Hospital radiopharmacies keep asking us for a compact dispensing hot cell: a shielded cabinet where one person fills F-18 vials behind a window, using a pair of master-slave manipulators. We'd build about 20 a year, each to order. Chambers will differ between customers, so I'd like one arm design to serve them all. With 100 GBq on the work surface I want no more than 10 µSv/h on the outside of the chamber's walls. Nobody may be able to open it while it's hot. Each hand should lift 3 kg. The operator must feel what he touches, and must still be able to put a vial down in a power cut.

Inside, wall to wall, we need at least 750 mm width, 500 mm depth and 600 mm height. Rooms have 2.7 m ceilings. The cell gets a patch 1.35 m wide and 2.3 m deep with the arms at rest, plus 1 m clear on its left. The floor carries 7 t. It must take the usual dose calibrator (ion chamber 150 mm across, 380 mm high), transport pots of 90 x 120 mm, and the building's 150 mm exhaust duct. Clean air should come down over the work at 0.36 to 0.54 m/s, the GMP Annex 1 guide range, with the chamber kept below room pressure. Supply is single-phase 230 V, rated 1,180 W. Once the activity is gone, people need to reach in with gloved hands.

We're a sheet-metal and machine shop. Lead comes in ready-shaped from a lead works, and a rigging firm moves the finished cells. Our own hoist lifts 1.5 t, and there are two fitters. Build cost should stay under €75,000, so nothing that needs expensive tooling.

**Design reasoning**

**What 100 GBq asks of the walls**

F-18 gives about 0.15 µSv/h per MBq at 1 m, so 100 GBq gives 15 mSv/h there and 670 mSv/h at 0.15 m, about as near as a vial comes to an outer face. Lead cuts 511 keV radiation tenfold in about 17 mm. With 80 mm, 13 µSv/h would remain even before scatter is added. With 100 mm it is 0.9 µSv/h, so the walls are 100 mm thick. The roof can be 70 mm, because the cabinet's top lies half a metre above the diffuser: a vial held just under that gives 15 / 0.5² × 10^(−70/17) = 0.0046 mSv/h there, or 4.6 µSv/h.

**Arms that fold, moved by hand**

Motors lose first. The two fans may take 1,050 W of the 1,180 W, and lamp, bolts and electronics 93 W, which leaves 37 W for fourteen motions. Motors would also hide the feel of contact and stop in a power cut.

A tong in a lead ball is cheap, but it can't lower a vial straight down the calibrator's well. A telescopic arm can, but its 410 mm telescoping length closes to 205 mm in two stages, and clearing the well takes 278 mm. An articulated arm folds instead: 270 mm from shoulder to elbow, 410 mm to the wrist and up to 140 mm to the jaws.

Master and slave sit at the two ends of an 85 mm tube through the wall. The tube turns for the sideways swing. All other motions pass through it on ten stainless ropes, at a ratio of 1:1, and one cord for the grip.

**Shoulder, elbow and rope preload**

A rope drum at the shoulder drives the upper arm. A second drum drives the forearm through a 04C chain on equal 21-tooth sprockets, so each drum carries only its own link's moment:

- Forearm level, 30 N at the jaws: 30 × 0.55 = 16.5 N m. The slave's own forearm adds about 3 N m, as its counterweight sits on the master. On a 28 mm drum radius that is 696 N.
- Upper arm: 30 × 0.27 = 8.1 N m, plus about 4 N m of own weight, or 432 N.

The 2 mm ropes are set to 300 N each. Their difference can reach 600 N before one goes slack. This chamber's walls keep the jaws within 0.37 m of the elbow in depth, so the forearm needs (30 × 0.37 + 3) / 0.028 = 504 N and stays taut. In a deeper chamber a level forearm would go soft at full load. The loaded rope then reaches 700 N, against a strength of about 2 kN. The chain sees 19.5 / 0.0213 = 915 N and breaks at about 3.5 kN.

Lead-filled steel weights balance the links on the master side, one opposite each link. An estimated 1 N m or less remains at shoulder and elbow. A spring plunger holds the slightly top-heavy swing.

The tube runs in two 85 x 110 x 13 bearings, 91 mm apart. If 25 kg hung at the master's shoulder, each would carry about 25 × 9.81 × 0.75 / 0.091 = 2 kN, well within the static rating of that size.

**Wrist and tong**

A bevel differential gives tilt and twist in a wrist 50 mm across. Tilt needs 30 × 0.14 = 4.2 N m, shared by two drums of 15.8 mm radius. That is 133 N each. The hand's own weight adds a few newtons, which uses up the 140 N that 1.2 mm ropes set to 70 N allow.

Turning the whole hand about the forearm is weaker. The same 4.2 N m on a 17.5 mm drum needs 240 N, so the return rope goes slack above about 17 N of side load. A larger drum would thicken the forearm's head, so these two ropes must be set to 140 N: 2 × 140 × 0.0175 / 0.14 = 35 N. With 3 kg one of them then pulls 140 + 120 = 260 N, and its guide pulley, 2.5 mm out on an M4 stainless screw (section modulus 3.04 mm³), bends that at about 1.4 × 260 × 2.5 / 3.04 = 300 MPa. The screw yields at 450 MPa; an M3 would see 680 MPa.

The grip's cord is Vectran, which doesn't creep. It passes close to the tilt axis, so tilting barely moves the jaws.

**The master's frame**

The frame carries the shoulder and leads the ropes round the elbow's window. Milled from solid it would start as a 610 x 270 x 145 mm block of 64 kg, to leave about 6 kg. Forty a year pay for a sand-casting pattern but not for a die. It is therefore an A356 sand casting with 5.5 mm general walls and 1.5° draft. Only its seats, faces, holes and clamping slit are machined.

**A lead box without straight gaps**

The lead comes as slabs with lifting sockets, the heaviest 787 kg. They stand in a welded S235 case on 100 mm box-tube legs. Lead bars at sill, head and jambs cover the edges of the front door.

The front carries window, ports and arms, about 1 t in all, with masters reaching 0.9 m into the room. Hinging that would sweep the operator's place, so it stays bolted. Loading and cleaning go through a 490 kg side door on the left. Its 116.5 mm of lead has three steps, so no gap runs straight through.

The chamber's liner is 3 mm 316 stainless, welded, with 10 mm radii at the folds. The outer skin is 2 mm 304, cut by laser and folded.

**Window, ports and pots**

The window has 220 mm of lead glass of density 5.2. Its mass per area, 220 × 5.2 = 1,144 kg/m², matches 100 mm of lead, but at 511 keV such glass stops about a sixth less per kilogram, so it counts as some 84 mm. A vial behind it stays 0.25 m from the outer face: 15 / 0.25² × 10^(−84/17) = 0.0027 mSv/h, or 2.7 µSv/h, to be confirmed with the glass maker's data. One block would need the large size right through the door. Two blocks, the inner one larger and lower, let the view flare down to the work. A polycarbonate pane keeps the tongs off the glass.

Two glove ports have hinged covers with stepped lead plugs. Spring-shot solenoid bolts lock both ports and the side door, and the control module draws them only while the dose probe reads low.

Two chutes lead down to transport pots clamped under the deck. The calibrator's ion chamber hangs below the floor in its own lead pot.

**Air**

A diffuser of 830 x 390 mm passes 500 m³/h: 0.139 / 0.324 = 0.43 m/s. Air leaves through slots at the foot of the back wall, then a HEPA and carbon cassette inside the shielding. Inlet and exhaust each have a fan, so the chamber can stay 50 to 100 Pa below the room.

**Bought parts and wiring**

Bearings, chain, gears, fans, filters, locks, screen and supply are bought. Mains goes through an isolator and a 10 A residual-current breaker. Low-voltage leads run over the roof and down the left column, but those to the bolts go down the back and under the deck, and the ion chamber's comes straight from its readout. No cable enters the arms.

**Assembly and service**

1. Weld stand, case and liner; set the lead, ducts and filters.
2. Furnish the chamber through its open front.
3. Lay the sill's lead; build the front door with both slaves, lift it on and bolt it.
4. Set the lead at its jambs and head; hang the side door and skins.
5. Clamp each master to its tube, then string the ropes and tension them under the frame's lid.

Cassette, lamp and sensors are changed from inside the chamber, the fan units through side hatches. Master and slave can't be uncoupled inside the 85 mm tube, so removing an arm means unstringing its ropes first.

**Check against the brief**

- **Radiation, 10 µSv/h:** met by calculation for the plain walls. Joints, rope ways and glass are to be surveyed. Below the deck the lead is thinner: 55 mm round the calibrator, 38 mm round the supply line and 25 mm in the transport pots. A 100 GBq vial in a pot gives 15 × 10^(−25/17) = 0.5 mSv/h at 1 m, and the same activity in the line 15 × 10^(−38/17) = 0.09 mSv/h, so pots, well and line need more lead round them, to be worked out within the floor's spare 0.7 t.
- **Locked while hot:** missed. The chutes have only loose stoppers, so each needs a lock that never lets pot and stopper be out at once. From the ceiling a vial down in the well or a pot hardly shows, so the bolts must also wait until the calibrator reads empty and both stoppers are in. Those signals are to be worked out with the chutes' locks. For activity on the work surface, side door and ports are provided for; the probe's threshold is to be tested. The side door's bolt has no key release, which would open it hot. The probe is changed from inside, so it has two separate counters: a dead one frees no bolt, and the other is left to open by.
- **3 kg per hand:** shoulder and elbow ropes stay taut in this chamber by calculation, and the tilt ropes have no margin at 70 N and must be set to 80 N, which allows 2 × 80 = 160 N; to be tested under load. Missed with the load out to the side of the forearm, where turning the hand goes soft above 17 N. The pads press with up to 35 N on a 24 mm vial, so a smooth 3 kg object needs friction of 0.42; thinner ones need a collar to lift by. The worst arm bearing carries an estimated 1.4 kN, near its static rating, so wear is to be tested.
- **Power cut:** met. The arms need no power, and as the room may go dark too, the lamp has its own battery, for 10 minutes at 3 W. The fans stop, and the chamber loses its underpressure. That stays open: the buyer must say whether the building's exhaust then holds it, or the exhaust fan needs a backup supply.
- **Feel:** to be tested. The swing's plunger can hide 2 N m, about 3 N at jaws 0.6 m below the tube. There is no overload clutch, so what a hard push does to the ropes is to be worked out.
- **Chamber:** met wall to wall, at 850 x 590 x 680 mm. The window's collar stands about 130 mm into it, and the filter cassette hangs at the back.
- **One arm design:** met for chambers up to about this depth; in deeper ones a level forearm goes soft at 3 kg. There the 2 mm ropes must be set to 400 N: 2 × 400 = 800 N, against 696 N. All three tighter settings call for a stronger worst bearing, to be worked out. Here the arm out-reaches the chamber, and the slave often meets a wall before its own stop.
- **Room:** met with the readout's tray swung in front; swung out, it reaches 0.31 m into the aisle. The cabinet is about 1.21 m wide over handle and locks, 2.0 m deep at rest and 2.45 m high with the duct stub. The open side door takes 0.8 m of the aisle.
- **Floor, 7 t:** met on estimate as drawn. The nominal mass is 5.5 t, but lead alone is 5.0 t, so I plan for 6.3 t. That averages 15.5 kN on each 40 kN foot. The lead still to come below the deck adds to this, so the mass must be counted again with it.
- **Air:** mean speed met at 0.43 m/s; evenness and pressure are to be tested. The calibrator's well lies behind the diffuser, outside the downward flow; if the buyer puts open vials there, the diffuser must reach further back, with more air to keep its speed, and the filter cassette above the well must move. The cassette is no iodine trap.
- **Calibrator, pots, duct:** met. The 150 x 380 mm ion chamber stands in a 154 mm bore, and the stirrups leave 104 mm for a 90 mm pot, with 5 mm of lift over its 120 mm. The exhaust's stub has a 150 mm bore; the sleeve that joins it to the building's duct isn't in the model yet.
- **Gloves:** fitted, but each port narrows to 120 mm, so reach is to be tested.
- **Power:** met, as the module always holds the two fans to 1,050 W in all. The rest takes 57 W, and the three bolts 36 W while they are drawn: 1,050 + 57 + 36 = 1,143 W, which leaves 37 W for the losses of the 24 V supply. With both fans at their full 1,120 W it would be 1,213 W.
- **Hoist:** met; the front door is the heaviest lift, about 1 t against 1.5 t. Whether two fitters can build 20 cells a year isn't shown; their hours are to be counted.
- **€75,000:** not costed; lead, bought parts and hours must be priced before release. Hand-driven arms, one sand-cast frame, folded sheet and stock bearings serve it.

The model below doesn't yet have the chutes' locks, the signals from stoppers and calibrator, the added lead under the deck, the sleeve to the building's duct or the stronger arm bearing. I hold its release for these and for the costing; the tighter rope settings come with the bearing.

design.py (build123d, millimetres) builds the pieces and their assembly, and ends with product, the parts list, where each made piece names the folder of its shop programs. Its other words: bodies: what moves as one, the first standing still; joins: how the copies of a body hold; joints: a tree, each at 0 in the pose drawn; flexible: thin and springy; stops: copies that meet at the end of a range; loops: pins that close a linkage; couples: gears, screws, belts and cables; springs: their two ends; cables: drawn only; order: each copy with the way it comes from, and how far; show: about six seconds of the product at work; slings: cloth or cord fast to two bodies; yearly: how many are made in a year; spec: the ratings, loads, sizes and flows of such a product; drives: what moves each axis; tools: tool points with their payload; tolerances: datums, sizes and fits that matter, by piece. Part 1 of 6:

FILE: design.py
"""Lead-shielded dispensing hot cell with two hand-powered, rope-driven master-slave manipulators."""
import math
from collections import defaultdict
from contextlib import contextmanager
from functools import cache

from build123d import *


# ---- cabinet
WIDTH, DEPTH, HEIGHT = 1125, 1078, 2400
SKIN, SKIN_GAP, RETURN = 2, 2, 24
HOOD_FRONT, HOOD_TOP, HOOD_KNEE, HOOD_FOOT = -25, 2230, 2035, (22, 1845)
SIDE, REAR = WIDTH / 2 - SKIN, DEPTH + HOOD_FRONT - SKIN  # outside of the steel frame
OPENING, COLUMN_TOP, COLUMN_DEEP = 420, 1895, 130
KICK_RAIL, MID_RAIL, LINTEL = (0, 133), (883, 1020), (1771, 1843)
SIDE_SEAMS = (0, 920, 1753)
LOWER_DOOR, LOWER_GAP, PIVOT = (137, 879), 5, (406, 12)
LOCK_AT, SIDE_LOCK = (43, 822), (450, 1975)
DOOR_TAB = (30, 60)
VENT, VENT_AT, VENT_SCREWS, VENT_RINGS, VENT_PITCH = 170, (432, 2134), 144, 7, 9
CASING_HALF, CASING_FRONT, CASING_BACK, TRIM = 545, 20, 1010, (3, 30)
HANDLE_AT, HANDLE_SPAN, HANDLE_OUT, HANDLE_D, HANDLE_WALL, HANDLE_BEND = (610, 1440), 280, 52, 20, 2.5, 36
SWITCH_X, SWITCH_PLATE, SWITCH_PLATE_Z, ISOLATOR_Z, BUTTON_Z = -496, (88, 196), 1716, 1762, 1672
SCREEN_AT, SCREEN_BOX, SCREEN, SCREEN_CUT, SCREEN_POSTS = (-443, 1363), (230, 180, 42), (180, 128), (166, 114), (206, 156)
BRACKET_AT, BRACKET, BRACKET_HOLES, BRACKET_PIVOT = (-460, 845), (58, 112, 6), (42, 94), 30
TRAY_LINK, TRAY_BAR, TRAY_ANGLES, TRAY_POST, TRAY, TRAY_TURN = 160, (25, 20), (252, 177), 51, (335, 255), -27
TRAY_PIVOT, FRICTION_WASHER, DISC_SPRING = 10, (24, 3), (20, 0.8, 1)  # the spring is 1.35 high when free, and presses with 600 N
READOUT_AT, ISOLATOR_SCREWS, SCREEN_SCREWS = (-16, -26), 54, (173, 100)
SCREEN_LEAD, READOUT_LEAD, READOUT_PLUG = (SWITCH_X, SCREEN_AT[1] - 74), (-462, 776), (62, -46)

# ---- frame and shielding
LEG, RAIL, RAIL_LEVELS, FRAME_FRONT, DECK, CASE = 100, 70, (120, 820), 60, (900, 920), 10
FOOT_PLATE, FOOT, FOOT_IN = (60, 80), (100, 24, 130), 7
LEAD, LINER, CHAMBER, CHAMBER_FRONT, BULKHEAD, PLAY = 100, 3, (850, 590, 680), 140, 20, 3  # sawn lead has this play in welded steel
FLOOR, CASE_HALF = DECK[1] + LEAD + 2 + LINER, SIDE - CASE  # the floor's lead slides in under the welded liner
PLENUM, ROOF_LEAD = 39, 70  # the room over the diffuser; with its steel the roof lets 3 uSv/h out from 100 GBq of F-18 held just under it
CEILING, CHAMBER_BACK = FLOOR + CHAMBER[2] + PLENUM, CHAMBER_FRONT + CHAMBER[1]
LEAD_FRONT, LEAD_BACK, LEAD_SIDE, LEAD_ROOF = CHAMBER_FRONT + BULKHEAD, CHAMBER_BACK + LINER + PLAY + LEAD, CASE_HALF - PLAY, CEILING + 12
CASE_BACK, ROOF, TOP_PLATE = LEAD_BACK + PLAY, LEAD_ROOF + ROOF_LEAD + PLAY + CASE, HOOD_TOP - SKIN
SILL_LEAD, HEAD_LEAD, SIDE_LIP, SIDE_HATCH = (30, 440), (200, 50), 80, (200, ROOF - 4, 950, TOP_PLATE - 36)
WELL_AT, WELL, WELL_END, ION_CHAMBER, POT_WALL, POT_PLATE, POT_RODS = (0, 645), (63.5, 1.5), 750, (150, 380), 55, (330, 280, 10), (290, 140)
ION_TOP, POT_ROD = DECK[1] + 38, 440  # the ion chamber reaches into the floor's lead, so that a tong lifts the dipper clear in one move of 280
POT_FOOT = ION_TOP - ION_CHAMBER[1] - POT_WALL
STAND, STAND_Y, STAND_TOP, STAND_POSTS = (240, 150, 6), 475, 1150, (210, 120)  # the work stand, in the window's line of sight

# ---- ways in and out: a chute for product on the right, one for waste on the left, and the line that brings the activity
CHUTE_AT, CHUTE, CHUTE_RIM, STOPPER, STOPPER_KNOB = (190, 535), (38, 1.5), 70, (75, 25), (12, 24, 26)
TRANSPORT_POT, POT_CAVITY, POT_LIFT, POT_DIMPLE, STIRRUP = (90, 120), (36, 70), 5, 2, (116, 40, 6)
LINE_AT, LINE_TUBE, LINE_Z, LINE_WAY, LINE_SHIELD, LINE_SOCKET = (-330, 695), (10, 1), (750, FLOOR + 12), 14, 90, (115, 12)

# ---- air and electrics. The inlet's duct rises left of the middle and runs to the right, the exhaust's the other way.
DUCT, DUCT_AT, DUCT_Y = 154, 60, {1: (420, 410), -1: (640, 650)}  # DN150; the y of the round duct, and of the flat one
FLAT_DUCT, FLAT_DUCT_Z, FLAT_DUCT_X, DUCT_FOAM, DUCT_GAP = (200, 80), ROOF + 10, (-160, 255), 10, 7  # its end presses into the foam on its filter
HOOD_LEAD, HOOD_LEAD_Y, HOOD_LEAD_TOP, LEAD_WAY = 240, (250, 810), 65, (24, 20)
FILTER, FAN_HIGH, FAN_SPIGOT, COUPLING, DUCT_STUB = (278, 340), 270, 40, 60, 50
FILTER_X, FILTER_HOLES = FLAT_DUCT_X[1] + DUCT_GAP + FILTER[0] / 2, (FILTER[0] - 40, FILTER[1] + 20)
DIFFUSER, DIFFUSER_Y, DIFFUSER_POSTS, DIFFUSER_SLOT = (830, 390), 345, (620, 260), (2, 104, 20)  # a slot's width, length and pitch
CASSETTE, CASSETTE_Y, CASSETTE_POSTS, CASSETTE_RIM, CASSETTE_INLET = (300, 140, 260), 645, (336, 90), 8, (270, 120)
RETURN_DUCT, RETURN_Z, RETURN_SLOT, RETURN_LAP = (400, 40), (1040, 1640), (12, 70, 20), 50  # behind the back wall, whose lead steps round it
LINER_POST = (10, 24, 3)  # with its foot
UNITS_Y, UNIT_PITCH = 275, 110
CEILING_UNITS = {"Dose probe": (40, 60), "Chamber lamp": (90, 45), "Chamber camera": (50, 55), "Pressure sensor": (40, 45)}  # they reach through the diffuser
SUPPLY_AT, MODULE_AT, SUPPLY, FEET, BREAKER_AT, BREAKER = (-335, 265), (-335, 390), (129, 97, 30), 72, (-480, 360), (90, 130, 80)
MAINS_INLET, EARTH_AT, COLUMN_EARTH = (-505, 100), (-525, 240), (-540, 1830)
BACK_SCREWS = (-400, 0, 400)
SIDE_SCREWS_Y, SIDE_SCREWS_Z = (145, 1036), ((200, 800), (1000, 1700), (1800, 2195))
COLUMN_SCREWS_Y, COLUMN_SCREWS_Z, REAR_SCREWS, TOP_SCREWS = 75, (200, 1000, 1800), (200, 800), (-400, 0, 400)

# ---- shield door
DOOR_Y, DOOR_PLATE, DOOR_HALF, DOOR_Z, DOOR_FLANGE = 25, 6, 464, (975, 1790), 504
FOAM, FOAM_GAP, JAMB_SCREW_X, JAMB_SCREW_Z = 4.5, 3, 527, 250  # closed-cell EPDM, squeezed by a third
DOOR_BOLTS = [(s * 484, z) for s in (-1, 1) for z in (1010, 1260, 1510, 1760)]
DOOR_RIM, SILL_SCREWS, STILE_SCREWS, LIFTING_EYES = 16, (-360, -120, 120, 360), (-280, 0, 280), (-240, 240)
WINDOW_Z, WINDOW, BEZEL, BEZEL_HIGH, WINDOW_FLANGE, WINDOW_SCREWS = 1412, 210, 246, 20, 284, 268
WINDOW_BOX, GLASS, INNER_GLASS, PANE = (260, 5), (244, 100), (272, 120), 6  # 220 of glass of density 5.2 weigh as much as 100 of lead
# The window flares downward, the way the operator looks: the upper edges of its openings stay in line, and the lower ones step out
WINDOW_RIM = 6
WINDOW_WAIST, WINDOW_MOUTH = GLASS[0] / 2 - WINDOW_RIM + WINDOW / 2, INNER_GLASS[0] - 2 * WINDOW_RIM
WINDOW_COLLAR, COLLAR_CORNER, COLLAR_STUDS = (356, INNER_GLASS[1] + PANE + 2 * FOAM_GAP), 70, 316  # its corners are rounded, to let the forearms by
PORT_X, PORT_Z, PORT_COVER, PORT_PLATE, PORT_SCREWS = 200, 1170, (212, 30), 6, 20
PORT_HINGE, PORT_HINGE_AT, PORT_LATCH_AT, PORT_KNOB_AT, PORT_OPEN = (22, 74, 28), (122, 17), 128, 79, 104
# The plug on each cover, as (radius, height over the port's plate), follows the arc that it swings on. Behind it the way steps in by 18.5,
# nearly four times the band of gap, sleeve and play, so that no straight line runs along that band
PORT_PLUG, PORT_RECESS, PORT_MOUTH, PORT_THROAT = ((92, 3), (89.5, -20), (84.5, -42), (77, -64)), (198, 25), 187, 120
PORT_GAP, PORT_WALL, CLOSE_PLAY = 1.5, 3, 0.5  # the last is the play of lead that is machined to size
# Solenoid bolts, as (case, its length, bolt, stroke); a port's lies under it, so far below the port's plate and from its axis
PORT_BOLT, PORT_BOLT_AT, BOLT_LEAD_Z = (16, 54, 7, 10), (-23, 91.5), 1006
CUFF_RING, CUFF_BEAD, CUFF, FILM = (154, 3, 15), (157, 2), 4, 1  # for gloves and boots: the 150 mm glove port
SHOULDER_BOOT, ELBOW_BOOT, WRIST_BOOT = 70, (28.5, 29, 48), 2  # a radius; half the width, and the room before and behind the forearm; the room round the housing
BOOT_NECK, BOOT_NECKS, BOOT_GRIP = 2, (56, 75, 150, 165), 0.3  # the necks on the upper arm, from the shoulder
BOOT_FOOT, BOOT_TOP, BOOT_END = -127, 57, -34  # where the necks end on collar ring, forearm and tong
BOOT_TIE, TIE_IN, TIE_SEAT = (2.5, 1), 2, 1.2  # a cable tie's width and thickness; its groove's middle from the end of a neck, and the rubber under it
JAMB_NOSE = (426, 480, 9, 1735)  # from x, to x, its front, and its top, under the isolator
LATCH, SLACKEN, UNSCREW = 6, 720, 3240  # the thickness of a latch's button, the turn of its wing screw that frees it, and the turn that takes the screw out

# ---- side door, on the left
SIDE_LEAF, SIDE_OPENING, LINER_OPENING = (135, 985, 934, 1705), (196, 1000, 776, 1690), (268, 1068, 704, 1622)
LEAD_STEP, SIDE_GAPS = (24, 33), (10, 5, 2)  # a step's tread and riser; the gap at the free edge, which swings past, at the others, and between the treads
SIDE_HINGE, KNUCKLE, KNUCKLE_ARMS, KNUCKLE_Z = (22 - SIDE, 955), (40, 25), (90, 60), (1035, 1625)  # the arms reach to the door's plate, and to the stop
HINGE_POST, SKIN_TAIL, HINGE_ROOM = (35, -10), 22, 35  # from the pin: the post's near corner, the end of the door's skin, and the room that this swings in
HINGE_BUSH, SIDE_LATCH = (20, 24, KNUCKLE[1], 32, 2), (110, 1100)
HINGE_PIN, CIRCLIP = (28, 5, 53.5, 4), (19, 1.2, 1.3, 2.6, 4)  # head, grip and tail; groove, thickness, slot, width and lugs of DIN 471 20 x 1.2
SIDE_BOLT, SIDE_BOLT_AT, BOLT_NOSE, STRIKER, STRIKER_Z, STRIKER_ROOM = (40, 88, 12, 16), (-452, 340), (20, 18), (40, 18), DECK[1] + 4, (-34, 24)
LEAD_SCREWS, SKIN_SCREWS = [(y, z) for y in (260, 490, 720) for z in (1080, 1610)], [(y, z) for y in (150, 780) for z in (1000, 1690)]

# ---- manipulator: axes
TUBE_X, TUBE_Z, MASTER_Y, SLAVE_Y = 262, 1605, -720, 235
CHAIN_PITCH, CHAIN_LINKS, TEETH, TOOTH_WIDE, ROLLER, CHAIN_X = 6.35, 106, 21, 2.8, 3.3, -14.3  # roller chain 04C
UPPER, FOREARM, WRIST_OFFSET = (CHAIN_LINKS - TEETH) * CHAIN_PITCH / 2, 410, 6
SPROCKET_R = CHAIN_PITCH / 2 / math.sin(math.pi / TEETH)
TOOTH_PHASE = 3  # of the sprockets against the forearm
# place, shoulder below level, elbow past square in half teeth, azimuth, tilt, twist
POSES = {"left": (-TUBE_X, 13, -1, -21, 44, -32), "right": (TUBE_X, -1, 2, 160, 3, -160)}
SWING, SHOULDER_RANGE, ELBOW_RANGE, AZIMUTH, TILT_RANGE, TWIST = 45, (-20, 60), (-48, 60), 170, (-30, 110), 170  # from stop to stop; a single number is the travel to either side
# The arm is a stock model, and reaches further than this small chamber allows: swing, shoulder and elbow have most room with the tong folded aside.
# Even so the slave meets the liner up to 16 degrees before a stop, sooner in other poses, and the operator feels it in the handle.
FOLDED, ROOMY = {"tilt": 108, "azimuth": -90, "twist": 90}, {"swing": {"shoulder": -14.5, "elbow": 14.5, "azimuth": 75, "tilt": 100, "twist": 60}, "shoulder": {"elbow": 13}, "elbow": {"shoulder": 17}}
BESIDE_STAND, BESIDE_VIAL = dict(swing=7, shoulder=-10, elbow=17, azimuth=-48, tilt=38, twist=38), dict(swing=6, shoulder=-7, elbow=-5, azimuth=-9, tilt=83, twist=160)

# ---- wall unit
WALL_RING, WALL_RING_PCD, HOUSING_FLANGE, HOUSING_PCD, HUB_D, HUB_FRONT = (210, 12), 195, (180, 10), 160, 136, -52
SPIGOT, SPIGOT_END, SPIGOT_SEAL = 128, 80, (123.6, 60, 64)  # groove for an O-ring 122 x 3
WALL_SLEEVE, SLEEVE_BORES, SLEEVE_WALL = (138, 96), (131, 128.4, 86.5), 4  # it steps down behind the housing, and so does the door's lead
TUBE_PLUG, KEEL, KEEL_TURN, ROPE_SEAL, TUBE_FLARE = (20, 132), (-200, 12, 26), 20, 1.5, (80.4, 28)
TUBE_COLLAR, PLUNGER_Y, PLUNGER = (108.6, -2, 38), -12, (16, 32, 1.5)
TUBE_D, TUBE_BORE, TUBE_BELLY, TUBE_ENDS = 85, 77.9, 88, (-222, 168)  # from 3 inch schedule 40 pipe
TUBE_BEARING, TUBE_SEATS, LOCK_RING, SWING_PIN_Y = (85, 110, 13), (-39, 52), (112, 1.5, -62), 44  # 6817

# ---- master frame; y from the cabinet's front, z from the tube's axis
COLLAR_D, COLLAR_Y, RAIL_Z, RAIL_HALF, SLOT_HALF, HUB_HALF, HUB_R = 108, (-160, -298), (-22, 38), 52, 43, 57, 41
FRAME_TOP, BAR_UNDER, TOP_HALF, TOWER_HALF, FLARE_Z, CAST_WALL, CAST_STOCK, DRAFT = 205, 157, 29, 37, (42, 60), 5.5, 2.5, 1.5
POST_BACK, POST_FRONT, TOWER_FRONT, TOWER_BACK = (-218, -254), (-290, -326), (-636, -606), -698  # at the foot, at the top
HUB_ROOM, HUB_TAPER = 36, (-740, 66)  # the room before the shoulder's axis leaves a thick wall, which feeds the casting's cheeks and runs out at this point
IDLERS = ((-660, 174), (-290, 174), (-250, 20))
STOP_ROD, STOP_ROD_AT, TOWER_SILL = 8, 15, 59  # the shoulder's two stops
PINCH, PINCH_LUG, SLIT = (-186, -51), (21, 84, 26), 2
LID, LID_Y, LID_SCREWS, HATCHES = (52, 2), (-268, -688), (-330, -475, -620), ((-266, -316), (-489, -606), (-634, -684))
TURNBUCKLE, TURNBUCKLE_Y, CHAIN_TURNBUCKLE = {"Rope turnbuckle": (3.4, 40), "Thick turnbuckle": (4.2, 44)}, (-500, -530), (6.4, 34)  # of thin and thick ropes, with every axis in mid-range
ROPE, THICK_ROPE, CORD, LAY = 1.2, 2, 1.5, 0.1  # and the gap between two turns
IDLER_R, SHEAVE_R, RIM = 20, 15, 1.6  # to the middle of the rope, and from there to the rim
# Bore, outside, width, and width with the shims on both sides of the inner ring: 6803, 6700, 688 and 6800ZZ
IDLER_BEARING, THIN_IDLER_BEARING, SHEAVE_BEARING, SHOULDER_SHEAVE_BEARING = (17, 26, 5, 5.3), (10, 15, 3, 3.3), (8, 16, 4, 4.2), (10, 19, 5, 7.2)
THIN_LANES = [k * THIN_IDLER_BEARING[3] for k in range(-3, 4)]
THICK_LANES = [THIN_LANES[-1] + THIN_IDLER_BEARING[3] / 2 + (k + 0.5) * IDLER_BEARING[3] for k in range(2)]
IDLER_STACK, IDLER_AXLE = THICK_LANES[-1] + IDLER_BEARING[3] / 2 + 0.5, 8
ELBOW_LANES, SHOULDER_LANES = ([start + (k + 0.5) * sizes[3] for k in range(4)] for start, sizes in ((-5.4, SHEAVE_BEARING), (-10, SHOULDER_SHEAVE_BEARING)))
TWIN_GROOVES, STACK_ENDS = 1.6, [SHOULDER_LANES[k] + (0.5 if k else -0.5) * SHOULDER_SHEAVE_BEARING[3] for k in (0, -1)]

# ---- shoulder and weights
CARTRIDGE, CARTRIDGE_FLANGE, CARTRIDGE_PCD, SHOULDER_BEARING = 34, (50, 3), 41.5, (15, 28, 7)
DRUM_R, DRUM_X, DRUM_GROOVES, DRUM_PCD, DRUM_SET, BIG_HEX, SMALL_HEX = 28, 25, (2.2, 5.2), 38, 12.5, 13, 10
DRUM_PLAY = 0.06  # more room on its hexagon, which the set screw takes up
LEVER_X, LEVER_BAR, UPRIGHT_LEVER, OUTER_LEVER, CAP_NUT = 61, (32, 6), 148, 165, (27, 25)
WEIGHT, TRIM_WEIGHT, WEIGHT_WALL, WEIGHT_CORE, WEIGHT_RECESS = (112, 38), 14, 2.5, 18, 10
FORK_RING, FORK_Y, FORK_CHEEK, FORK_SCREW_Y = 104, (146, 172), 26, 157

# ---- upper arm and forearm
ARM_HALF, ARM_INSIDE, ARM_Z, ARM_FLOOR, ARM_LOBE, ARM_FLOOR_END = 23, 19, (-28, 26), 2.5, 56, 58
ARM_FLOOR_START, ROPE_SLOT = 6, (10, 94)  # the floor clears the ropes at the shoulder's lower stop, and by two slots, so wide and so far from the elbow, with the arm folded
SMALL_BEARING, END_BEARING, FLANGE_LIP, SPROCKET_PINS = (8, 19, 6), (10, 22, 6), 1.5, 11  # F698 at the elbow and F6900 at the shoulder, opposite the chain
ELBOW_BEARING, ELBOW_FLANGE = (12, 24, 6), 1.5  # F6901 beside the chain, at both its ends; the flanges of all four are this thick
ELBOW_INSIDE, END_INSIDE = ARM_HALF + ELBOW_FLANGE - ELBOW_BEARING[2], DRUM_X + ELBOW_FLANGE - END_BEARING[2]
ELBOW_PIN, ELBOW_STOP = 8, (24, -112)  # radius and angle
EARS, EAR_R, HEAD_BACK, HEAD_STEP, HEAD_WEB = (-10, -5.4, 11.4, 18), 19, -13, -64, 16.6
ROPE_NOTCH = ((-20, HEAD_STEP), (3, -26, 4.2), (-20, -26))  # in the left ear, for the azimuth rope that keeps under the chain
HEAD_D, HEAD_Z, HEAD_SPIGOT, THROAT = 46, (-84, -125), (43, -115.5), 22
AZIMUTH_BEARING, AZIMUTH_SEATS, AZIMUTH_DRUM, AZIMUTH_STOP_Z, RING_SCREW_Z = (30, 37, 4), (-92, -125), (17.5, -104), -95.5, -119  # 6706
GUIDE, GUIDE_AT, GUIDE_R, LUG_HALF, COLLAR_RING = (5.05, 4.8), (-30, -95), 9, 15, (48, -128)
FOREARM_D, FOREARM_BORE, FOREARM_WALL, SPINDLE_END, SPINDLE_SCREW_Z = 38, 30, 4.5, -148, -139

# ---- wrist; z from its centre
WRIST_R, WRIST_HALF, WRIST_TOP, WRIST_FRONT, WRIST_CAP, WRIST_ROOM, WRIST_SLOT = 25, 20, 43, 19.5, 38.5, (18, 16), 12
NECK_TOP, NECK_SCREW_Z, FAIRLEAD, FLUTE, FLUTES = 58, 51, 12, 4.4, ((10.9, -2), (8, -14.4))
WRIST_SCREWS, WRIST_DOWEL = ((-20.6, -4), (-21, 31), (17.6, 16.6)), (-21, 13)
MODULE, GEAR_TEETH, GEAR_FACE, GEAR_HUB, GEAR_BACK, GEAR_END = 1, 20, 4.5, 11, 11, 13.4
TRUNNION, JOURNAL, BARREL, BARREL_D, CORD_SLOT, STUB_TOP, STUB_BORE = 7, 6, 12, 15, 3.4, 1.5, 3.5
WRIST_DRUM_R, WRIST_DRUM_X, DRUM_CUP, DRUM_CLOCK, WRIST_BUSH = 15.8, 10.5, (12.3, 7.6), 60, (10, 3.5)
BUSH_SEAT, END_PLAY = 19.1, 0.1  # the floor that each bush is pressed down to, and the cross shaft's play at each end
WRIST_PULLEY_AT, WRIST_PULLEY_R, WRIST_PULLEY_BORE, CORD_ROLLER_AT, CORD_ROLLER = (7, 27.5), 9, 4.05, (5, -0.9), (2.5, 2.8, 4)
STOP_ARM, STOP_RING, LUG_ANGLE = 2, (12.6, 15.2), 9  # the twist's stop: a lug on each drum, and a finger beside it on the cross shaft
SLEEVE_D, SLEEVE_FLAT, SLEEVE_END, STUB_END, CLAMP_Z = 14, 6.2, 40, 42.6, -34

# ---- handle and tong; z from the wrist centre
HAND_TOP, HANDLE_HALF, HANDLE_Y, HANDLE_SHELF, HANDLE_BOTTOM = -28, 12, (-34, 14), -38, -90
GRIP_Z, GRIP_LONG, GRIP_D, GRIP_WAIST, TRIGGER_PIVOT, TRIGGER_TIP, TRIGGER_NOSE, TRIGGER_HALF = -56, 120, 32, 26, (-29, -80), (-81, -65), 10.6, 6
GRIP_SCREW_Y = -25
TONG_PIVOTS, TONG_PIVOT_Z, TONG_LINK, LINK_WIDE, LINK_HALF, TONG_ANGLES = (15, 29), -79, 40, 8.3, 4, (53, -4)
TONG_HALF, TONG_SLOT, TONG_NOSE, SLIDER_D, SPRING_SEAT, SPRING, FINGER_LONG, FINGER_HALF, PAD = 12, 12.5, 14, 16, -46, (1, 13.5, 6.5, 42), 31, 7, (2, 20)
CRANK_MID = sum(TONG_ANGLES) / 2
SLIDER_TRAVEL = 2 * TONG_PIVOTS[0] * math.tan(math.radians(TONG_ANGLES[0] - CRANK_MID))
TRIGGER_SWING = 2 * math.degrees(math.asin(SLIDER_TRAVEL / 2 / math.hypot(TRIGGER_PIVOT[0], TRIGGER_NOSE)))  # until the empty jaws shut
SLIDER_Z, SLIDER_CUP = TONG_PIVOT_Z - SLIDER_TRAVEL / 2, 11
SPRING_FITTED = SPRING_SEAT - SLIDER_Z - SLIDER_CUP
JAW_FACE = TONG_PIVOTS[0] + TONG_LINK * math.sin(math.radians(TONG_ANGLES[1]))

RUN, GLUE_GAP = 0.04, 0.1  # a running or slip fit, off the shaft; room for retaining compound round a bought hub
# Shafts, axles and stop rods are cut from 420 bar that comes quenched and tempered, with a yield of 600 MPa.
# The wrist's gears are harder than the shafts they turn on, and are packed with radiation-proof grease.
# Every screw, stud and nut of the manipulators goes in with medium threadlocker.
COARSE = {2.5: 0.45, 3: 0.5, 4: 0.7, 5: 0.8, 6: 1, 8: 1.25, 10: 1.5, 12: 1.75, 16: 2, 20: 2.5, 24: 3}
CLEAR = {2.5: 2.9, 3: 3.4, 4: 4.5, 5: 5.5, 6: 6.6, 8: 9, 10: 11, 12: 13.5}
CLINCH = {3: (4.2, 6.3, 1.5), 4: (5.4, 7.9, 2)}  # a self-clinching nut's hole, body and height
X, Y, Z = Vector(1, 0, 0), Vector(0, 1, 0), Vector(0, 0, 1)
SIDES = (-1, 1)
FRONT = Plane((0, 0, 0), x_dir=X, z_dir=-Y)
CUT, KEEP = Mode.SUBTRACT, Mode.INTERSECT


# ================================================================ features
def polar(r, degrees):
    return r * math.cos(math.radians(degrees)), r * math.sin(math.radians(degrees))


def circle_of(d, count, start=0):
    return [polar(d / 2, start + k * 360 / count) for k in range(count)]


def corners(w, h):
    return [(s * w / 2, t * h / 2) for s in SIDES for t in SIDES]


def spot(at, way=Z):
    """The place whose z axis points along way."""
    return Plane(Vector(at), x_dir=Y if abs(Vector(way).X) > 0.99 else X - Vector(way) * Vector(way).X, z_dir=way).location


def outline(points):
    """A face through (x, y) corners; (x, y, r) is rounded."""
    runs = []
    for k, p in enumerate(points):
        b = Vector(p[:2])
        u, v = ((Vector(q[:2]) - b).normalized() for q in (points[k - 1], points[(k + 1) % len(points)]))
        if len(p) > 2 and p[2]:
            half = math.radians(u.get_angle(v)) / 2
            runs.append([b + u * p[2] / math.tan(half), b + (u + v).normalized() * p[2] * (1 / math.sin(half) - 1), b + v * p[2] / math.tan(half)])
        else:
            runs.append([b])
    edges = []
    for run, after in zip(runs, runs[1:] + runs[:1]):
        if len(run) > 1:
            edges.append(Edge.make_three_point_arc(*run))
        if (after[0] - run[-1]).length > 1e-6:
            edges.append(Edge.make_line(run[-1], after[0]))
    face = Face(Wire(edges))
    return face if face.normal_at().Z > 0 else -face


def oblong(x0, y0, x1, y1, r=0):
    return outline([(x0, y0, r), (x1, y0, r), (x1, y1, r), (x0, y1, r)])


def square(w, h=None, r=0, at=(0, 0), turn=0):
    return Pos(*at) * Rot(0, 0, turn) * oblong(-w / 2, -(h or w) / 2, w / 2, (h or w) / 2, r)


def inset(corners, by, r=0):
    x0, y0, x1, y1 = corners
    return oblong(x0 + by, y0 + by, x1 - by, y1 - by, r)


def disc(d, at=(0, 0)):
    return Pos(*at) * Face(Wire.make_circle(d / 2))


def stadium(a, b, d):
    run = Vector(b) - Vector(a)
    return Pos(*a) * Rot(0, 0, math.degrees(math.atan2(run.Y, run.X))) * oblong(-d / 2, -d / 2, run.length + d / 2, d / 2, d / 2)


def hexagon(flats):
    return outline(circle_of(flats / math.cos(math.pi / 6), 6))


def layer(face, start, end, plane=Plane.XY, mode=Mode.ADD):
    """Extrudes a sketch between two heights over its plane."""
    extrude(plane.offset(start) * face, end - start, dir=plane.z_dir, mode=mode)


def turned(points, at=Location(), mode=Mode.ADD):
    """Revolves a profile of (radius, z) corners."""
    add(at * Solid.revolve(Plane.XZ * outline(points), 360, Axis.Z), mode=mode)


def stepped(bore, steps, chamfer=0.3):
    """The profile of a shaft or bush from (diameter, from, to) steps, with broken ends."""
    line = [(d / 2, z) for d, *ends in steps for z in ends]
    (r0, z0), (r1, z1) = line[0], line[-1]
    return [(bore / 2, z0), (r0 - chamfer, z0), (r0, z0 + chamfer), *line[1:-1], (r1, z1 - chamfer), (r1 - chamfer, z1), (bore / 2, z1)]


def pilot(d, kind):
    """The drill that goes before a tap or reamer, and how much deeper it goes."""
    return (round(d - COARSE[d] + 0.001, 1), 2.5 * COARSE[d]) if kind == "tap" else (round(d - (0.1 if d < 2.5 else 0.2), 1), 1) if kind == "ream" else (d, 0)


def hole(mouths, way, d, depth, kind="drill", blind=False, sink=0, recess=None):
    """Holes from their mouths along way. kind: drill, ream, tap or flat; sink: a countersink's diameter; recess: a counterbore's (diameter, depth)."""
    mouth = [(sink / 2 + 0.1, -0.1), (d / 2, (sink - d) / 2)] if sink else [(recess[0] / 2, -0.1), (recess[0] / 2, recess[1]), (d / 2, recess[1])] if recess else [(d / 2, -0.1)]
    line = [(0, -0.1), *mouth]
    core, past = pilot(d, kind)
    line.append((d / 2, depth))
    if blind and past:
        line += [(core / 2, depth), (core / 2, depth + past)]
    line.append((0, line[-1][1] + (core / 2 * math.tan(math.radians(20)) if blind and kind != "flat" else 0)))
    tool = Solid.revolve(Plane.XZ * outline(line), 360, Axis.Z)
    add([spot(at, way) * tool for at in mouths], mode=CUT)


def countersunk(mouths, way, size, depth):
    """For ISO 10642 heads."""
    hole(mouths, way, CLEAR[size], depth, sink=2.24 * size + 0.5)


def broach(across, start, end, turn=0):
    """A hexagon hole along z, a slip fit on a shaft of that size."""
    layer(Rot(0, 0, turn) * hexagon(across + RUN), start, end, mode=CUT)


def folded(path, t=SKIN, r=SKIN):
    """The section of a sheet whose outside follows path, with the metal to the left of it."""
    normals = [Z.cross(Vector(b) - Vector(a)).normalized() for a, b in zip(path, path[1:])]
    outer, inner = [], []
    for k, p in enumerate(path):
        u, v = normals[max(k - 1, 0)], normals[min(k, len(normals) - 1)]
        q, turn = Vector(p) + (u + v) * t / (1 + u.dot(v)), u.cross(v).Z
        outer.append((*p, r + t if turn > 1e-6 else r if turn < -1e-6 else 0))
        inner.append((q.X, q.Y, r if turn > 1e-6 else r + t if turn < -1e-6 else 0))
    return outline(outer + inner[::-1])


def pan(w, h, deep, t=SKIN):
    """A sheet on z = 0 with its four edges folded up."""
    layer(square(w - 4 * t, h - 4 * t), 0, t)
    for turn, across, along in ((0, w, h), (90, h, w), (180, w, h), (270, h, w)):
        layer(folded([(across / 2 - 3 * t, 0), (across / 2, 0), (across / 2, deep)], t), 2 * t - along / 2, along / 2 - 2 * t, Plane.XZ.rotated((0, 0, turn)))


def pierce(faces, start, end, plane=Plane.XY):
    """Openings that the laser cuts."""
    add([Solid.extrude(plane.offset(start) * f, plane.z_dir * (end - start)) for f in faces], mode=CUT)


def drafted(face, half):
    """A side view drawn out to both sides of the parting x = 0, with the pattern's draft."""
    one = Solid.extrude_taper(Plane.YZ * face, X * half, DRAFT)
    return one.fuse(one.mirror(Plane.YZ))


# ================================================================ wall unit; z is the cabinet's y
@cache
def make_wall_ring():
    with BuildPart() as part:
        turned(stepped(SLEEVE_BORES[0], [(WALL_RING[0], DOOR_Y - WALL_RING[1], DOOR_Y)], 1))
        hole([(x, y, DOOR_Y - WALL_RING[1]) for x, y in circle_of(HOUSING_PCD, 6)], Z, 8, WALL_RING[1], "tap")
        hole([(x, y, DOOR_Y - WALL_RING[1]) for x, y in circle_of(WALL_RING_PCD, 6, 30)], Z, CLEAR[5], WALL_RING[1], recess=(10, 5))
    return part.part


@cache
def make_bearing_housing():
    seat, back, lip, thread = TUBE_BEARING[1] / 2 - 0.01, TUBE_SEATS[1] + TUBE_BEARING[2], TUBE_D / 2 + 0.25, LOCK_RING[0] / 2
    face, groove = DOOR_Y - WALL_RING[1], TUBE_D / 2 + 2.6  # O-ring 85 x 3
    top, flange, (root, start, end) = face - HOUSING_FLANGE[1], HOUSING_FLANGE[0] / 2, SPIGOT_SEAL
    with BuildPart() as part:
        turned([(thread, HUB_FRONT), (HUB_D / 2 - 2, HUB_FRONT), (HUB_D / 2, HUB_FRONT + 2), (HUB_D / 2, top, 1), (flange - 1, top), (flange, top + 1), (flange, face), (SPIGOT / 2, face),
                (SPIGOT / 2, start), (root / 2, start), (root / 2, end), (SPIGOT / 2, end), (SPIGOT / 2, SPIGOT_END - 1), (SPIGOT / 2 - 1, SPIGOT_END), (lip + 1, SPIGOT_END), (lip, SPIGOT_END - 1), (lip, back + 10), (groove, back + 10), (groove, back + 6), (lip, back + 6), (lip, back + 2),
                (seat - 3, back + 2), (seat - 3, back), (seat, back), (seat, TUBE_SEATS[0]), (thread + 0.3, TUBE_SEATS[0]), (thread + 0.3, TUBE_SEATS[0] - 3), (thread, TUBE_SEATS[0] - 3)])
        hole([(x, y, top) for x, y in circle_of(HOUSING_PCD, 6)], Z, CLEAR[8], HOUSING_FLANGE[1], recess=(14, 4))
        for way in swing_stops():
            hole([way * SPIGOT / 2 + Z * SWING_PIN_Y], -way, 8, SPIGOT / 2 - seat + 0.3, "tap")
        hole([(0, -HUB_D / 2, PLUNGER_Y)], Y, PLUNGER[0], HUB_D / 2 - seat + 0.7, "tap")
    return part.part


def swing_stops():
    return [Vector(*polar(1, -90 + s * (SWING + 9.6))) for s in SIDES]


@cache
def make_lock_ring():
    d, _, front = LOCK_RING
    nose = TUBE_SEATS[0] - 0.1
    with BuildPart() as part:
        turned([(TUBE_D / 2 + 0.5, front), (d / 2 - 1, front), (d / 2, front + 1), (d / 2, nose - 4.5), (d / 2 - 1.3, nose - 3.2), (d / 2 - 1.3, nose), (d / 2 - 4, nose), (d / 2 - 4, nose - 1.5), (TUBE_D / 2 + 0.5, nose - 1.5)])
        hole([(x, y, front) for x, y in circle_of(d - 13, 2, 90)], Z, 5, 6, blind=True)  # for a pin spanner
    return part.part


@cache
def make_wall_tube():
    (front, back), wide = TUBE_SEATS, TUBE_BEARING[2]
    with BuildPart() as part:
        outside = stepped(TUBE_BORE, [(TUBE_D - RUN, TUBE_ENDS[0], front - 1), (TUBE_D, front - 1, front + wide), (TUBE_BELLY, front + wide, back), (TUBE_D, back, back + wide + 1), (TUBE_D - 2.5 * RUN, back + wide + 1, TUBE_ENDS[1])], 1)
        turned([*outside[:-1], (TUBE_FLARE[0] / 2, TUBE_ENDS[1]), (TUBE_BORE / 2, TUBE_ENDS[1] - TUBE_FLARE[1])])  # flared where the ropes fan out
        hole([(0, -TUBE_BELLY / 2, SWING_PIN_Y)], Y, 8, 5.5, "ream")
        for s in SIDES:
            hole([(s * TUBE_D / 2, 0, FORK_SCREW_Y)], -X * s, 5.5, 3.8)
    return part.part


def rope_lanes():
    """For each rope: its diameter, its x on the idlers and where it meets the shoulders, its radius there (positive if it runs anticlockwise), and its x at the elbows."""
    lanes = {("grip", -1): (CORD, THIN_LANES[4], SHOULDER_LANES[2] - (CORD + LAY) / 2, (ROPE - CORD) / 2 - SHEAVE_R, ELBOW_LANES[2])}
    thin = lambda idler, k, sense: (ROPE, THIN_LANES[idler], SHOULDER_LANES[k] + sense * TWIN_GROOVES - (ROPE + LAY) / 2, sense * SHEAVE_R, ELBOW_LANES[k] + sense * ROPE / 2)
    for n, (sense, groove, x) in enumerate(zip(SIDES, DRUM_GROOVES, THICK_LANES)):
        lanes["azimuth", sense] = thin(2 + n, 1, sense)
        for s, idler, k in ((-1, 0, 0), (1, 5, 3)):
            lanes["drum", s, sense] = THICK_ROPE, s * x, s * (DRUM_X + groove), sense * DRUM_R, None
            lanes["wrist", s, sense] = thin(idler + n, k, sense)
    return lanes


def rope_in_tube(lane, y):
    """Where a rope lies on its straight run from the last idler to the slave's shoulder."""
    _, near, far, r, _ = lane
    share = (y - IDLERS[2][0]) / (SLAVE_Y - IDLERS[2][0])
    return Vector(near + (far - near) * share, share * r, y)


@cache
def make_tube_plug():
    """Shields the tube's bore. Its keel lies under the ropes, and ballasts the swing against the top-heavy frame and the one-sided trim weight"""
    (front, back), (end, shallow, deep) = TUBE_PLUG, KEEL
    with BuildPart() as part:
        turned(stepped(0, [(TUBE_BORE - 0.4, end, back)], 1))
        layer(outline([(-50, end - 1), (shallow, end - 1), (deep, front), (-50, front)]), -50, 50, Plane.YZ.rotated((0, 0, KEEL_TURN)), CUT)
        for lane in rope_lanes().values():
            a, b = rope_in_tube(lane, front - 2), rope_in_tube(lane, back + 2)
            layer(disc(lane[0] + 1.3), 0, (b - a).length, Plane(a, z_dir=b - a), CUT)
    return part.part


@cache
def make_tube_collar():
    """Fills the housing round the tube, in line with the running gap in the door's lead"""
    with BuildPart() as part:
        turned(stepped(TUBE_BELLY + 2 * GLUE_GAP, [TUBE_COLLAR], 1))
    return part.part


@cache
def make_spring_plunger():
    """z = 0 is the tip of its pin."""
    d, long, out = PLUNGER
    with BuildPart() as part:
        turned([(0, 0), (2, 0), (3.75, 1), (3.75, out), (d / 2 - 1, out), (d / 2, out + 1), (d / 2, out + long - 1), (d / 2 - 1, out + long), (0, out + long)])
        layer(hexagon(8), out + long - 6, out + long, mode=CUT)
    return part.part


@cache
def make_rope_seal():
    """Shuts the tube's bore and wipes the ropes, whose strands are filled and filmed with nylon where they pass it"""
    start = TUBE_PLUG[1]
    with BuildPart() as part:
        layer(disc(TUBE_BORE + 0.6), start, start + ROPE_SEAL)
        pierce([disc(lane[0] - 0.1, tuple(rope_in_tube(lane, start + ROPE_SEAL / 2))[:2]) for lane in rope_lanes().values()], start, start + ROPE_SEAL)
    return part.part


def turnbuckles(pose):
    """One in each thick rope, one in each thin pair and one in the grip's cord, two lanes from the next. They travel with their ropes, and end 25 or more from an idler."""
    off = {name: math.radians(pose[name] - sum(ends) / 2) for name, ends in dict(shoulder=SHOULDER_RANGE, elbow=ELBOW_RANGE, azimuth=(0, 0), tilt=TILT_RANGE, twist=(0, 0)).items()}
    forearm, lanes = off["elbow"] - off["shoulder"], rope_lanes()
    paid = {("drum", s, sense): sense * DRUM_R * turn for sense in SIDES for s, turn in ((-1, forearm), (1, -off["shoulder"]))}
    paid["azimuth", -1], paid["grip", -1] = AZIMUTH_DRUM[0] * off["azimuth"] - SHEAVE_R * forearm, SLIDER_TRAVEL / 2 - SHEAVE_R * forearm
    paid |= {("wrist", s, s): s * (SHEAVE_R * forearm + WRIST_DRUM_R * (off["tilt"] + s * off["twist"])) for s in SIDES}
    return {lanes[key]: (lanes[key][1], TURNBUCKLE_Y[key[0] == "drum"] + run, IDLERS[0][1] + IDLER_R) for key, run in paid.items()}


def turnbuckle_for(lane):
    return "Thick turnbuckle" if lane[0] == THICK_ROPE else "Rope turnbuckle"


@cache
def make_rope_turnbuckle(d, long):
    r, half = d / 2, long / 2
    with BuildPart() as part:
        turned([(THICK_ROPE / 2, -half), (r - 0.4, -half), (r, 5 - half), (r, half - 5), (r - 0.4, half), (THICK_ROPE / 2, half)])
    return part.part


# ================================================================ master frame
def frame_widths(inset):
    """The frame seen from the operator: narrow at the top, flared over the hub."""
    hub = SLOT_HALF if inset else HUB_HALF
    right = [(hub, -80, 0), (hub, FLARE_Z[0] - inset / 2, 12 - inset), (TOWER_HALF - inset, FLARE_Z[1] - inset / 2, 12 + inset), (TOP_HALF - inset - 2, FRAME_TOP + 36, 0)]
    return Solid.extrude(FRONT * outline(right + [(-x, z, r) for x, z, r in right[::-1]]), Y * -900)


def rounded_sides(body, r):
    """Rounds the rims of the faces that look along x."""
    sides = [f for f in body.faces() if abs(f.normal_at().X) > 0.5]
    return body.solid().fillet(r, [e for e in body.edges() if sum(e in f.edges() for f in sides) == 1])


@cache
def frame_outside():
    """The casting's outer body, with stock on the faces that are cut."""
    top, foot = FRAME_TOP + CAST_STOCK, -14
    loop = outline([(POST_BACK[0] + 8, foot, 12), (POST_BACK[1], top, 20), (TOWER_BACK, top, 14), (MASTER_Y - 63, -HUB_R + 3, HUB_R - 3), (MASTER_Y + 22, -HUB_R + 3, 20), (MASTER_Y + 50, foot, 20),
                    (TOWER_FRONT[0], foot, 8), (TOWER_FRONT[0], 66, 40), (TOWER_FRONT[1], BAR_UNDER, 12), (POST_FRONT[1], BAR_UNDER, 12), (POST_FRONT[0] + 10, foot, 12)])
    with BuildPart() as part:
        add(drafted(loop, HUB_HALF + 3))
        add(frame_widths(0), mode=KEEP)
        add(rounded_sides(part.part, 3), mode=Mode.REPLACE)
        add(rounded_sides(drafted(oblong(MASTER_Y, RAIL_Z[0], COLLAR_Y[0] - 30, RAIL_Z[1], 10), RAIL_HALF), 3))
        turned([(0, COLLAR_Y[0] + CAST_STOCK + 2), (COLLAR_D / 2, COLLAR_Y[0] + CAST_STOCK, 5), (COLLAR_D / 2, COLLAR_Y[1], 8), (0, COLLAR_Y[1] - 2)], spot((0, 0, 0), Y))
        d, left, right = PINCH_LUG
        turned([(0, -left), (d / 2 - 0.5, -left, 2), (d / 2 + 1.5, 0), (d / 2 + 0.8, right, 2), (0, right)], spot((0, *PINCH), X))
        for s in SIDES:
            turned([(0, HUB_HALF - 4), (CARTRIDGE_FLANGE[0] / 2, HUB_HALF - 4), (CARTRIDGE_FLANGE[0] / 2 - 0.6, HUB_HALF + CAST_STOCK), (0, HUB_HALF + CAST_STOCK)], spot((0, MASTER_Y, 0), X * s))
            for (y, z), half in zip(IDLERS, idler_halves()):
                turned([(0, half - 5), (11, half - 5), (9, half + CAST_STOCK), (0, half + CAST_STOCK)], spot((0, y, z), X * s))
    return part.part


def stop_rod():
    """Where the upper arm's underside arrives at the lower end of the shoulder's range."""
    at = Vector(0, STOP_ROD_AT, ARM_Z[0] - STOP_ROD / 2).rotate(Axis.X, -SHOULDER_RANGE[1])
    return MASTER_Y + at.Y, at.Z


def idler_halves():
    return TOP_HALF + 3, TOP_HALF + 3, HUB_HALF + 1


@cache
def frame_room():
    """The core: the slot between the rails, the rope way round the loop, the tube's bore, and their prints."""
    w, top, under = CAST_WALL, FRAME_TOP - CAST_WALL - 1, BAR_UNDER + CAST_WALL - 2
    tower = outline([(TOWER_BACK + w, top, 8), (*HUB_TAPER, 40), (MASTER_Y - HUB_ROOM, 6, 38), (MASTER_Y - 33, -62, 6), (POST_FRONT[0] - 12, -62, 6), (POST_FRONT[0] - 12, 30, 6), (POST_FRONT[0] - 22, 68, 6), (TOWER_FRONT[0] + 3, 68, 4), (TOWER_FRONT[0] + 3, TOWER_SILL, 2), (TOWER_FRONT[0] - w, TOWER_SILL, 2), (TOWER_FRONT[0] - w, 68, 30),
                     (TOWER_FRONT[1] - w + 1, under, 12), (TOWER_FRONT[1] - w + 1, top, 5)])
    post = outline([(POST_BACK[0] - 8, -10, 6), (POST_BACK[0] - 8, 38, 20), (POST_BACK[1] - w, top, 12), (TOWER_FRONT[1] - 20, top, 5), (TOWER_FRONT[1] - 20, under, 5), (POST_FRONT[1] + w - 1, under, 14), (POST_FRONT[0] + 15, -10, 6)])
    with BuildPart() as part:
        add(drafted(tower, SLOT_HALF + 3))
        add(frame_widths(w), mode=KEEP)
        add(rounded_sides(part.part, 2), mode=Mode.REPLACE)
        add(drafted(oblong(TOWER_FRONT[0] + 3, 20, POST_FRONT[0] - 24, 72, 6), SLOT_HALF))
        add(rounded_sides(drafted(post, TOP_HALF - w + 0.5), 2.5))
        for y0, y1 in HATCHES:
            add(drafted(oblong(y1, top - 16, y0, FRAME_TOP + 30, 3), TOP_HALF - w - 0.3))
        bore = TUBE_D / 2 - CAST_STOCK - 0.5
        turned([(0, COLLAR_Y[0] + 42), (bore, COLLAR_Y[0] + 40), (bore, TUBE_ENDS[0] - 8), (bore - 7, COLLAR_Y[1] - 14), (0, COLLAR_Y[1] - 16)], spot((0, 0, 0), Y))
    return part.part

@cache
def make_master_frame():
    with BuildPart() as part:
        add(frame_outside())
        add(frame_room(), mode=CUT)
        layer(oblong(-100, -900, 100, 0), FRAME_TOP, FRAME_TOP + 10, mode=CUT)
        layer(disc(COLLAR_D), -COLLAR_Y[0] - 10, -COLLAR_Y[0], FRONT, CUT)
        layer(disc(TUBE_D), -COLLAR_Y[0], -TUBE_ENDS[0], FRONT, CUT)
        layer(oblong(COLLAR_Y[1] - 10, -70, COLLAR_Y[0], -25), -SLIT / 2, SLIT / 2, Plane.YZ, CUT)
        layer(disc(CARTRIDGE, (MASTER_Y, 0)), -HUB_HALF, HUB_HALF, Plane.YZ, CUT)
        for s in SIDES:
            layer(disc(60, (MASTER_Y, 0)), s * HUB_HALF, s * (HUB_HALF + 5), Plane.YZ, CUT)
            hole([(s * HUB_HALF, MASTER_Y + y, z * s) for y, z in circle_of(CARTRIDGE_PCD, 3)], -X * s, 3, 7, "tap", True)
            for (y, z), half in zip(IDLERS, idler_halves()):
                layer(disc(24, (y, z)), s * half, s * (half + 5), Plane.YZ, CUT)
        for (y, z), half in zip(IDLERS, idler_halves()):
            hole([(-half, y, z)], X, 12, 2 * half, "ream")
        for s in SIDES:
            hole([(s * HUB_HALF, *stop_rod())], -X * s, STOP_ROD - RUN / 2, HUB_HALF - SLOT_HALF + 1, "ream")
        hole([(-PINCH_LUG[1], *PINCH)], X, CLEAR[8], PINCH_LUG[1], recess=(14, 44))
        hole([(PINCH_LUG[2], *PINCH)], -X, 8, PINCH_LUG[2], "tap")
        hole([(0, y, FRAME_TOP) for y in LID_SCREWS], -Z, 4, CAST_WALL + 1.5, "tap")
    return part.part


@cache
def make_stop_rod():
    with BuildPart() as part:
        turned(stepped(0, [(STOP_ROD, -HUB_HALF, HUB_HALF)], 0.6))
    return part.part


@cache
def make_frame_lid():
    with BuildPart() as part:
        layer(oblong(-LID[0] / 2, LID_Y[1], LID[0] / 2, LID_Y[0] + 4, 3), 0, LID[1])
        pierce([disc(CLEAR[4], (0, y)) for y in LID_SCREWS], 0, LID[1])
    return part.part


@cache
def make_idler_axle(half=idler_halves()[0]):
    stack, r = IDLER_STACK, IDLER_AXLE / 2
    with BuildPart() as part:
        turned([(0, -half - 3), (6, -half - 3), (8, -half - 1), (8, -half), (6 - RUN / 2, -half), (6 - RUN / 2, -stack - 0.7), (5.3, -stack), (r - RUN / 4, -stack), (r - RUN / 4, stack + 7.7), (r - 0.3, stack + 8), (0, stack + 8)])
        hole([(0, 0, stack + 8)], -Z, 5, 11, "tap", True)
    return part.part


def make_long_idler_axle():
    return make_idler_axle(idler_halves()[2])


@cache
def make_idler_bush(half=idler_halves()[0]):
    stack, r = IDLER_STACK, IDLER_AXLE / 2
    with BuildPart() as part:
        turned([(r, stack), (5.3, stack), (6 - RUN / 2, stack + 0.7), (6 - RUN / 2, half + 0.3), (8, half + 0.3), (8, half + 1.5), (7.5, half + 2), (CLEAR[5] / 2, half + 2), (CLEAR[5] / 2, stack + 9), (r, stack + 9)])
    return part.part


def make_long_idler_bush():
    return make_idler_bush(idler_halves()[2])


@cache
def make_idler_sleeve():
    """With its two collars it holds an idler's eleven sheaves together, so that they go into the frame as one."""
    with BuildPart() as part:
        turned(stepped(IDLER_AXLE, [(THIN_IDLER_BEARING[0] - RUN / 4, -IDLER_STACK, IDLER_STACK)]))
    return part.part


@cache
def make_idler_collar():
    """Carries the bearings of two thick ropes."""
    bore, outside, _, pitch = IDLER_BEARING
    start, end = THICK_LANES[0] - pitch / 2, THICK_LANES[-1] + pitch / 2
    with BuildPart() as part:
        turned(stepped(THIN_IDLER_BEARING[0] - RUN, [(bore - RUN / 4, start, end), (inner_ring(bore, outside), end, IDLER_STACK)], 0.2))
    return part.part


def rope_groove(r, rim, rope, count=1, z=0):
    """For so many ropes side by side whose middles lie at the radius r."""
    half, corner = count * rope / 2 + 0.1, rope / 2 + 0.1
    return [(rim, z - half), (r - rope / 2, z - half, corner), (r - rope / 2, z + half, corner), (rim, z + half)]


def sheave(bore, wide, r, rope, count=1, grooves=(0,), rim=RIM):
    turned([(bore / 2, -wide / 2), (r + rim, -wide / 2), *(p for z in grooves for p in rope_groove(r, r + rim, rope, count, z)), (r + rim, wide / 2), (bore / 2, wide / 2)])


@cache
def make_idler_sheave(sizes=IDLER_BEARING, rope=THICK_ROPE):
    with BuildPart() as part:
        sheave(sizes[1] - RUN / 4, sizes[2], IDLER_R, rope)
    return part.part


def make_thin_idler_sheave():
    return make_idler_sheave(THIN_IDLER_BEARING, CORD)


@cache
def make_joint_sheave():
    """At the elbow, where neither rope of a pair makes a full turn."""
    with BuildPart() as part:
        sheave(SHEAVE_BEARING[1] - RUN / 4, SHEAVE_BEARING[2], SHEAVE_R, ROPE, 2)
    return part.part


@cache
def make_shoulder_sheave(rope=ROPE, grooves=(-TWIN_GROOVES, TWIN_GROOVES)):
    """At the slave's shoulder each rope makes a full turn, so it has a groove to itself, two ropes wide."""
    _, outside, _, pitch = SHOULDER_SHEAVE_BEARING
    with BuildPart() as part:
        sheave(outside - RUN / 4, pitch - 0.2, SHEAVE_R + (rope - ROPE) / 2, rope, 2, grooves)
    return part.part


def make_cord_sheave():
    return make_shoulder_sheave(CORD, (0,))


# ================================================================ shoulder
@cache
def make_bearing_cartridge():
    bore, outside, wide = SHOULDER_BEARING
    long, (flange, thick), seat = HUB_HALF - SLOT_HALF, CARTRIDGE_FLANGE, (outside - RUN / 2) / 2  # N7
    with BuildPart() as part:
        turned([(seat, 0.3), (outside / 2 + 0.3, 0), (CARTRIDGE / 2 - 0.6, 0), ((CARTRIDGE - RUN) / 2, 0.6), ((CARTRIDGE - RUN) / 2, long), (flange / 2, long), (flange / 2, long + thick - 0.4), (flange / 2 - 0.4, long + thick),
                (bore / 2 + 0.5, long + thick), (bore / 2 + 0.5, long), (outside / 2 - 2, long), (outside / 2 - 2, wide), (seat, wide)])
        countersunk([(x, y, long + thick) for x, y in circle_of(CARTRIDGE_PCD, 3)], -Z, 3, thick)
    return part.part


@cache
def make_rope_drum():
    root, rim, long = DRUM_R - THICK_ROPE / 2, DRUM_R + 2, SLOT_HALF - DRUM_X - 0.05
    grooves = [p for z in DRUM_GROOVES for p in rope_groove(DRUM_R, rim, THICK_ROPE, z=z)]
    seat, relief = END_BEARING[1] / 2 + FLANGE_LIP + RUN / 2, ELBOW_FLANGE + 0.5  # it centres on the end bearing's flange, and clears its inner ring
    with BuildPart() as part:
        turned([(BIG_HEX / 2, relief), (9.5, relief), (9.5, ELBOW_FLANGE), (seat, ELBOW_FLANGE), (seat, 0), (rim, 0), *grooves, (rim, 7.5), (15, 7.5), (15, long - 1), (9.5, long - 1), (9.5, long), (BIG_HEX / 2, long)])
        broach(BIG_HEX + DRUM_PLAY, 0, long)
        hole([(x, y, 7.5) for x, y in circle_of(DRUM_PCD, 4, 45)], -Z, CLEAR[4], 7.5)
        hole([(x, y, 7.5) for x, y in circle_of(2 * root - 4, 2)], -Z, 5, 7.5)  # for the ropes' swaged balls
        hole([(0, 15, DRUM_SET)], -Y, 5, 16 - BIG_HEX / 2, "tap")
    return part.part


def flats(across, start, end):
    layer(disc(20) - hexagon(across), start, end, mode=CUT)


def shaft_end(lever):
    """From the drum's seat outward; z is the distance from the arm's middle."""
    d = SHOULDER_BEARING[0] - RUN / 2
    nut = LEVER_X + LEVER_BAR[1] - 0.3
    return [(d, DRUM_X + 2, nut), (9.4, nut, nut + 3), (12, nut + 3, nut + 15)] if lever else [(d, DRUM_X + 2, SLOT_HALF + 9)]


@cache
def make_shoulder_shaft(lever=True):
    with BuildPart() as part:
        turned(stepped(0, shaft_end(lever), 1))
        flats(BIG_HEX, DRUM_X, SLOT_HALF - 0.05)
        if lever:
            flats(BIG_HEX, LEVER_X, LEVER_X + LEVER_BAR[1])
    return part.part


def make_slave_shoulder_shaft():
    return make_shoulder_shaft(False)


@cache
def make_sprocket_shaft(lever=True):
    (d, _, end), *rest = shaft_end(lever)
    seat = ARM_HALF + ELBOW_FLANGE
    with BuildPart() as part:
        turned(stepped(0, [(END_BEARING[0] - RUN / 2, 0.3 - DRUM_X - ELBOW_FLANGE, 0.3 - STACK_ENDS[0]), (11.5, 0.3 - STACK_ENDS[0], ELBOW_INSIDE), (ELBOW_BEARING[0] - RUN / 2, ELBOW_INSIDE, seat), (d, seat, end), *rest], 1))
        flats(SMALL_HEX, 0, ELBOW_INSIDE)
        flats(BIG_HEX, seat, SLOT_HALF - 0.05)
        if lever:
            flats(BIG_HEX, LEVER_X, LEVER_X + LEVER_BAR[1])
    return part.part


def make_slave_sprocket_shaft():
    return make_sprocket_shaft(False)


@cache
def make_sheave_spacer():
    with BuildPart() as part:
        turned([(r, z) for r, ends in ((END_BEARING[0] / 2 + 0.05, (END_INSIDE - 0.05, STACK_ENDS[1])), (6.4, (STACK_ENDS[1], END_INSIDE - 0.05))) for z in ends])
    return part.part


def weight_lever(long, size, turn=0):
    wide, thick = LEVER_BAR
    with BuildPart() as part:
        layer(oblong(-wide / 2, -wide / 2, wide / 2, long + 22, 4) - oblong(-wide, -wide, wide, 0) + disc(wide), 0, thick)
        broach(BIG_HEX, 0, thick, turn)
        hole([(0, long, thick)], -Z, size, thick, "tap" if size == 6 else "drill")
    return part.part


@cache
def make_upright_lever():
    return weight_lever(UPRIGHT_LEVER, 6)


@cache
def make_outer_lever():
    return weight_lever(OUTER_LEVER, CLEAR[6], 30)


@cache
def make_cap_nut():
    across, high = CAP_NUT
    with BuildPart() as part:
        turned([(0, high), (across / 2 - 0.5, high), (across / 2 + 2, high - 1.5), (across / 2 + 2, 1), (across / 2, 0), (0, 0)])
        layer(disc(40) - hexagon(across), 0, high, mode=CUT)
        hole([(0, 0, 0)], Z, 12, 16, "tap", True)
    return part.part


@cache
def make_weight_case():
    """A steel cup round a ring of lead."""
    (d, thick), w = WEIGHT, WEIGHT_WALL
    with BuildPart() as part:
        turned([(0, 0), (WEIGHT_CORE / 2, 0), (WEIGHT_CORE / 2, thick - w), (d / 2 - w, thick - w), (d / 2 - w, 0), (d / 2, 0, 1), (d / 2, thick, 3), (0, thick)])
        hole([(0, 0, thick)], -Z, CLEAR[6], thick, recess=(11, WEIGHT_RECESS))
    return part.part
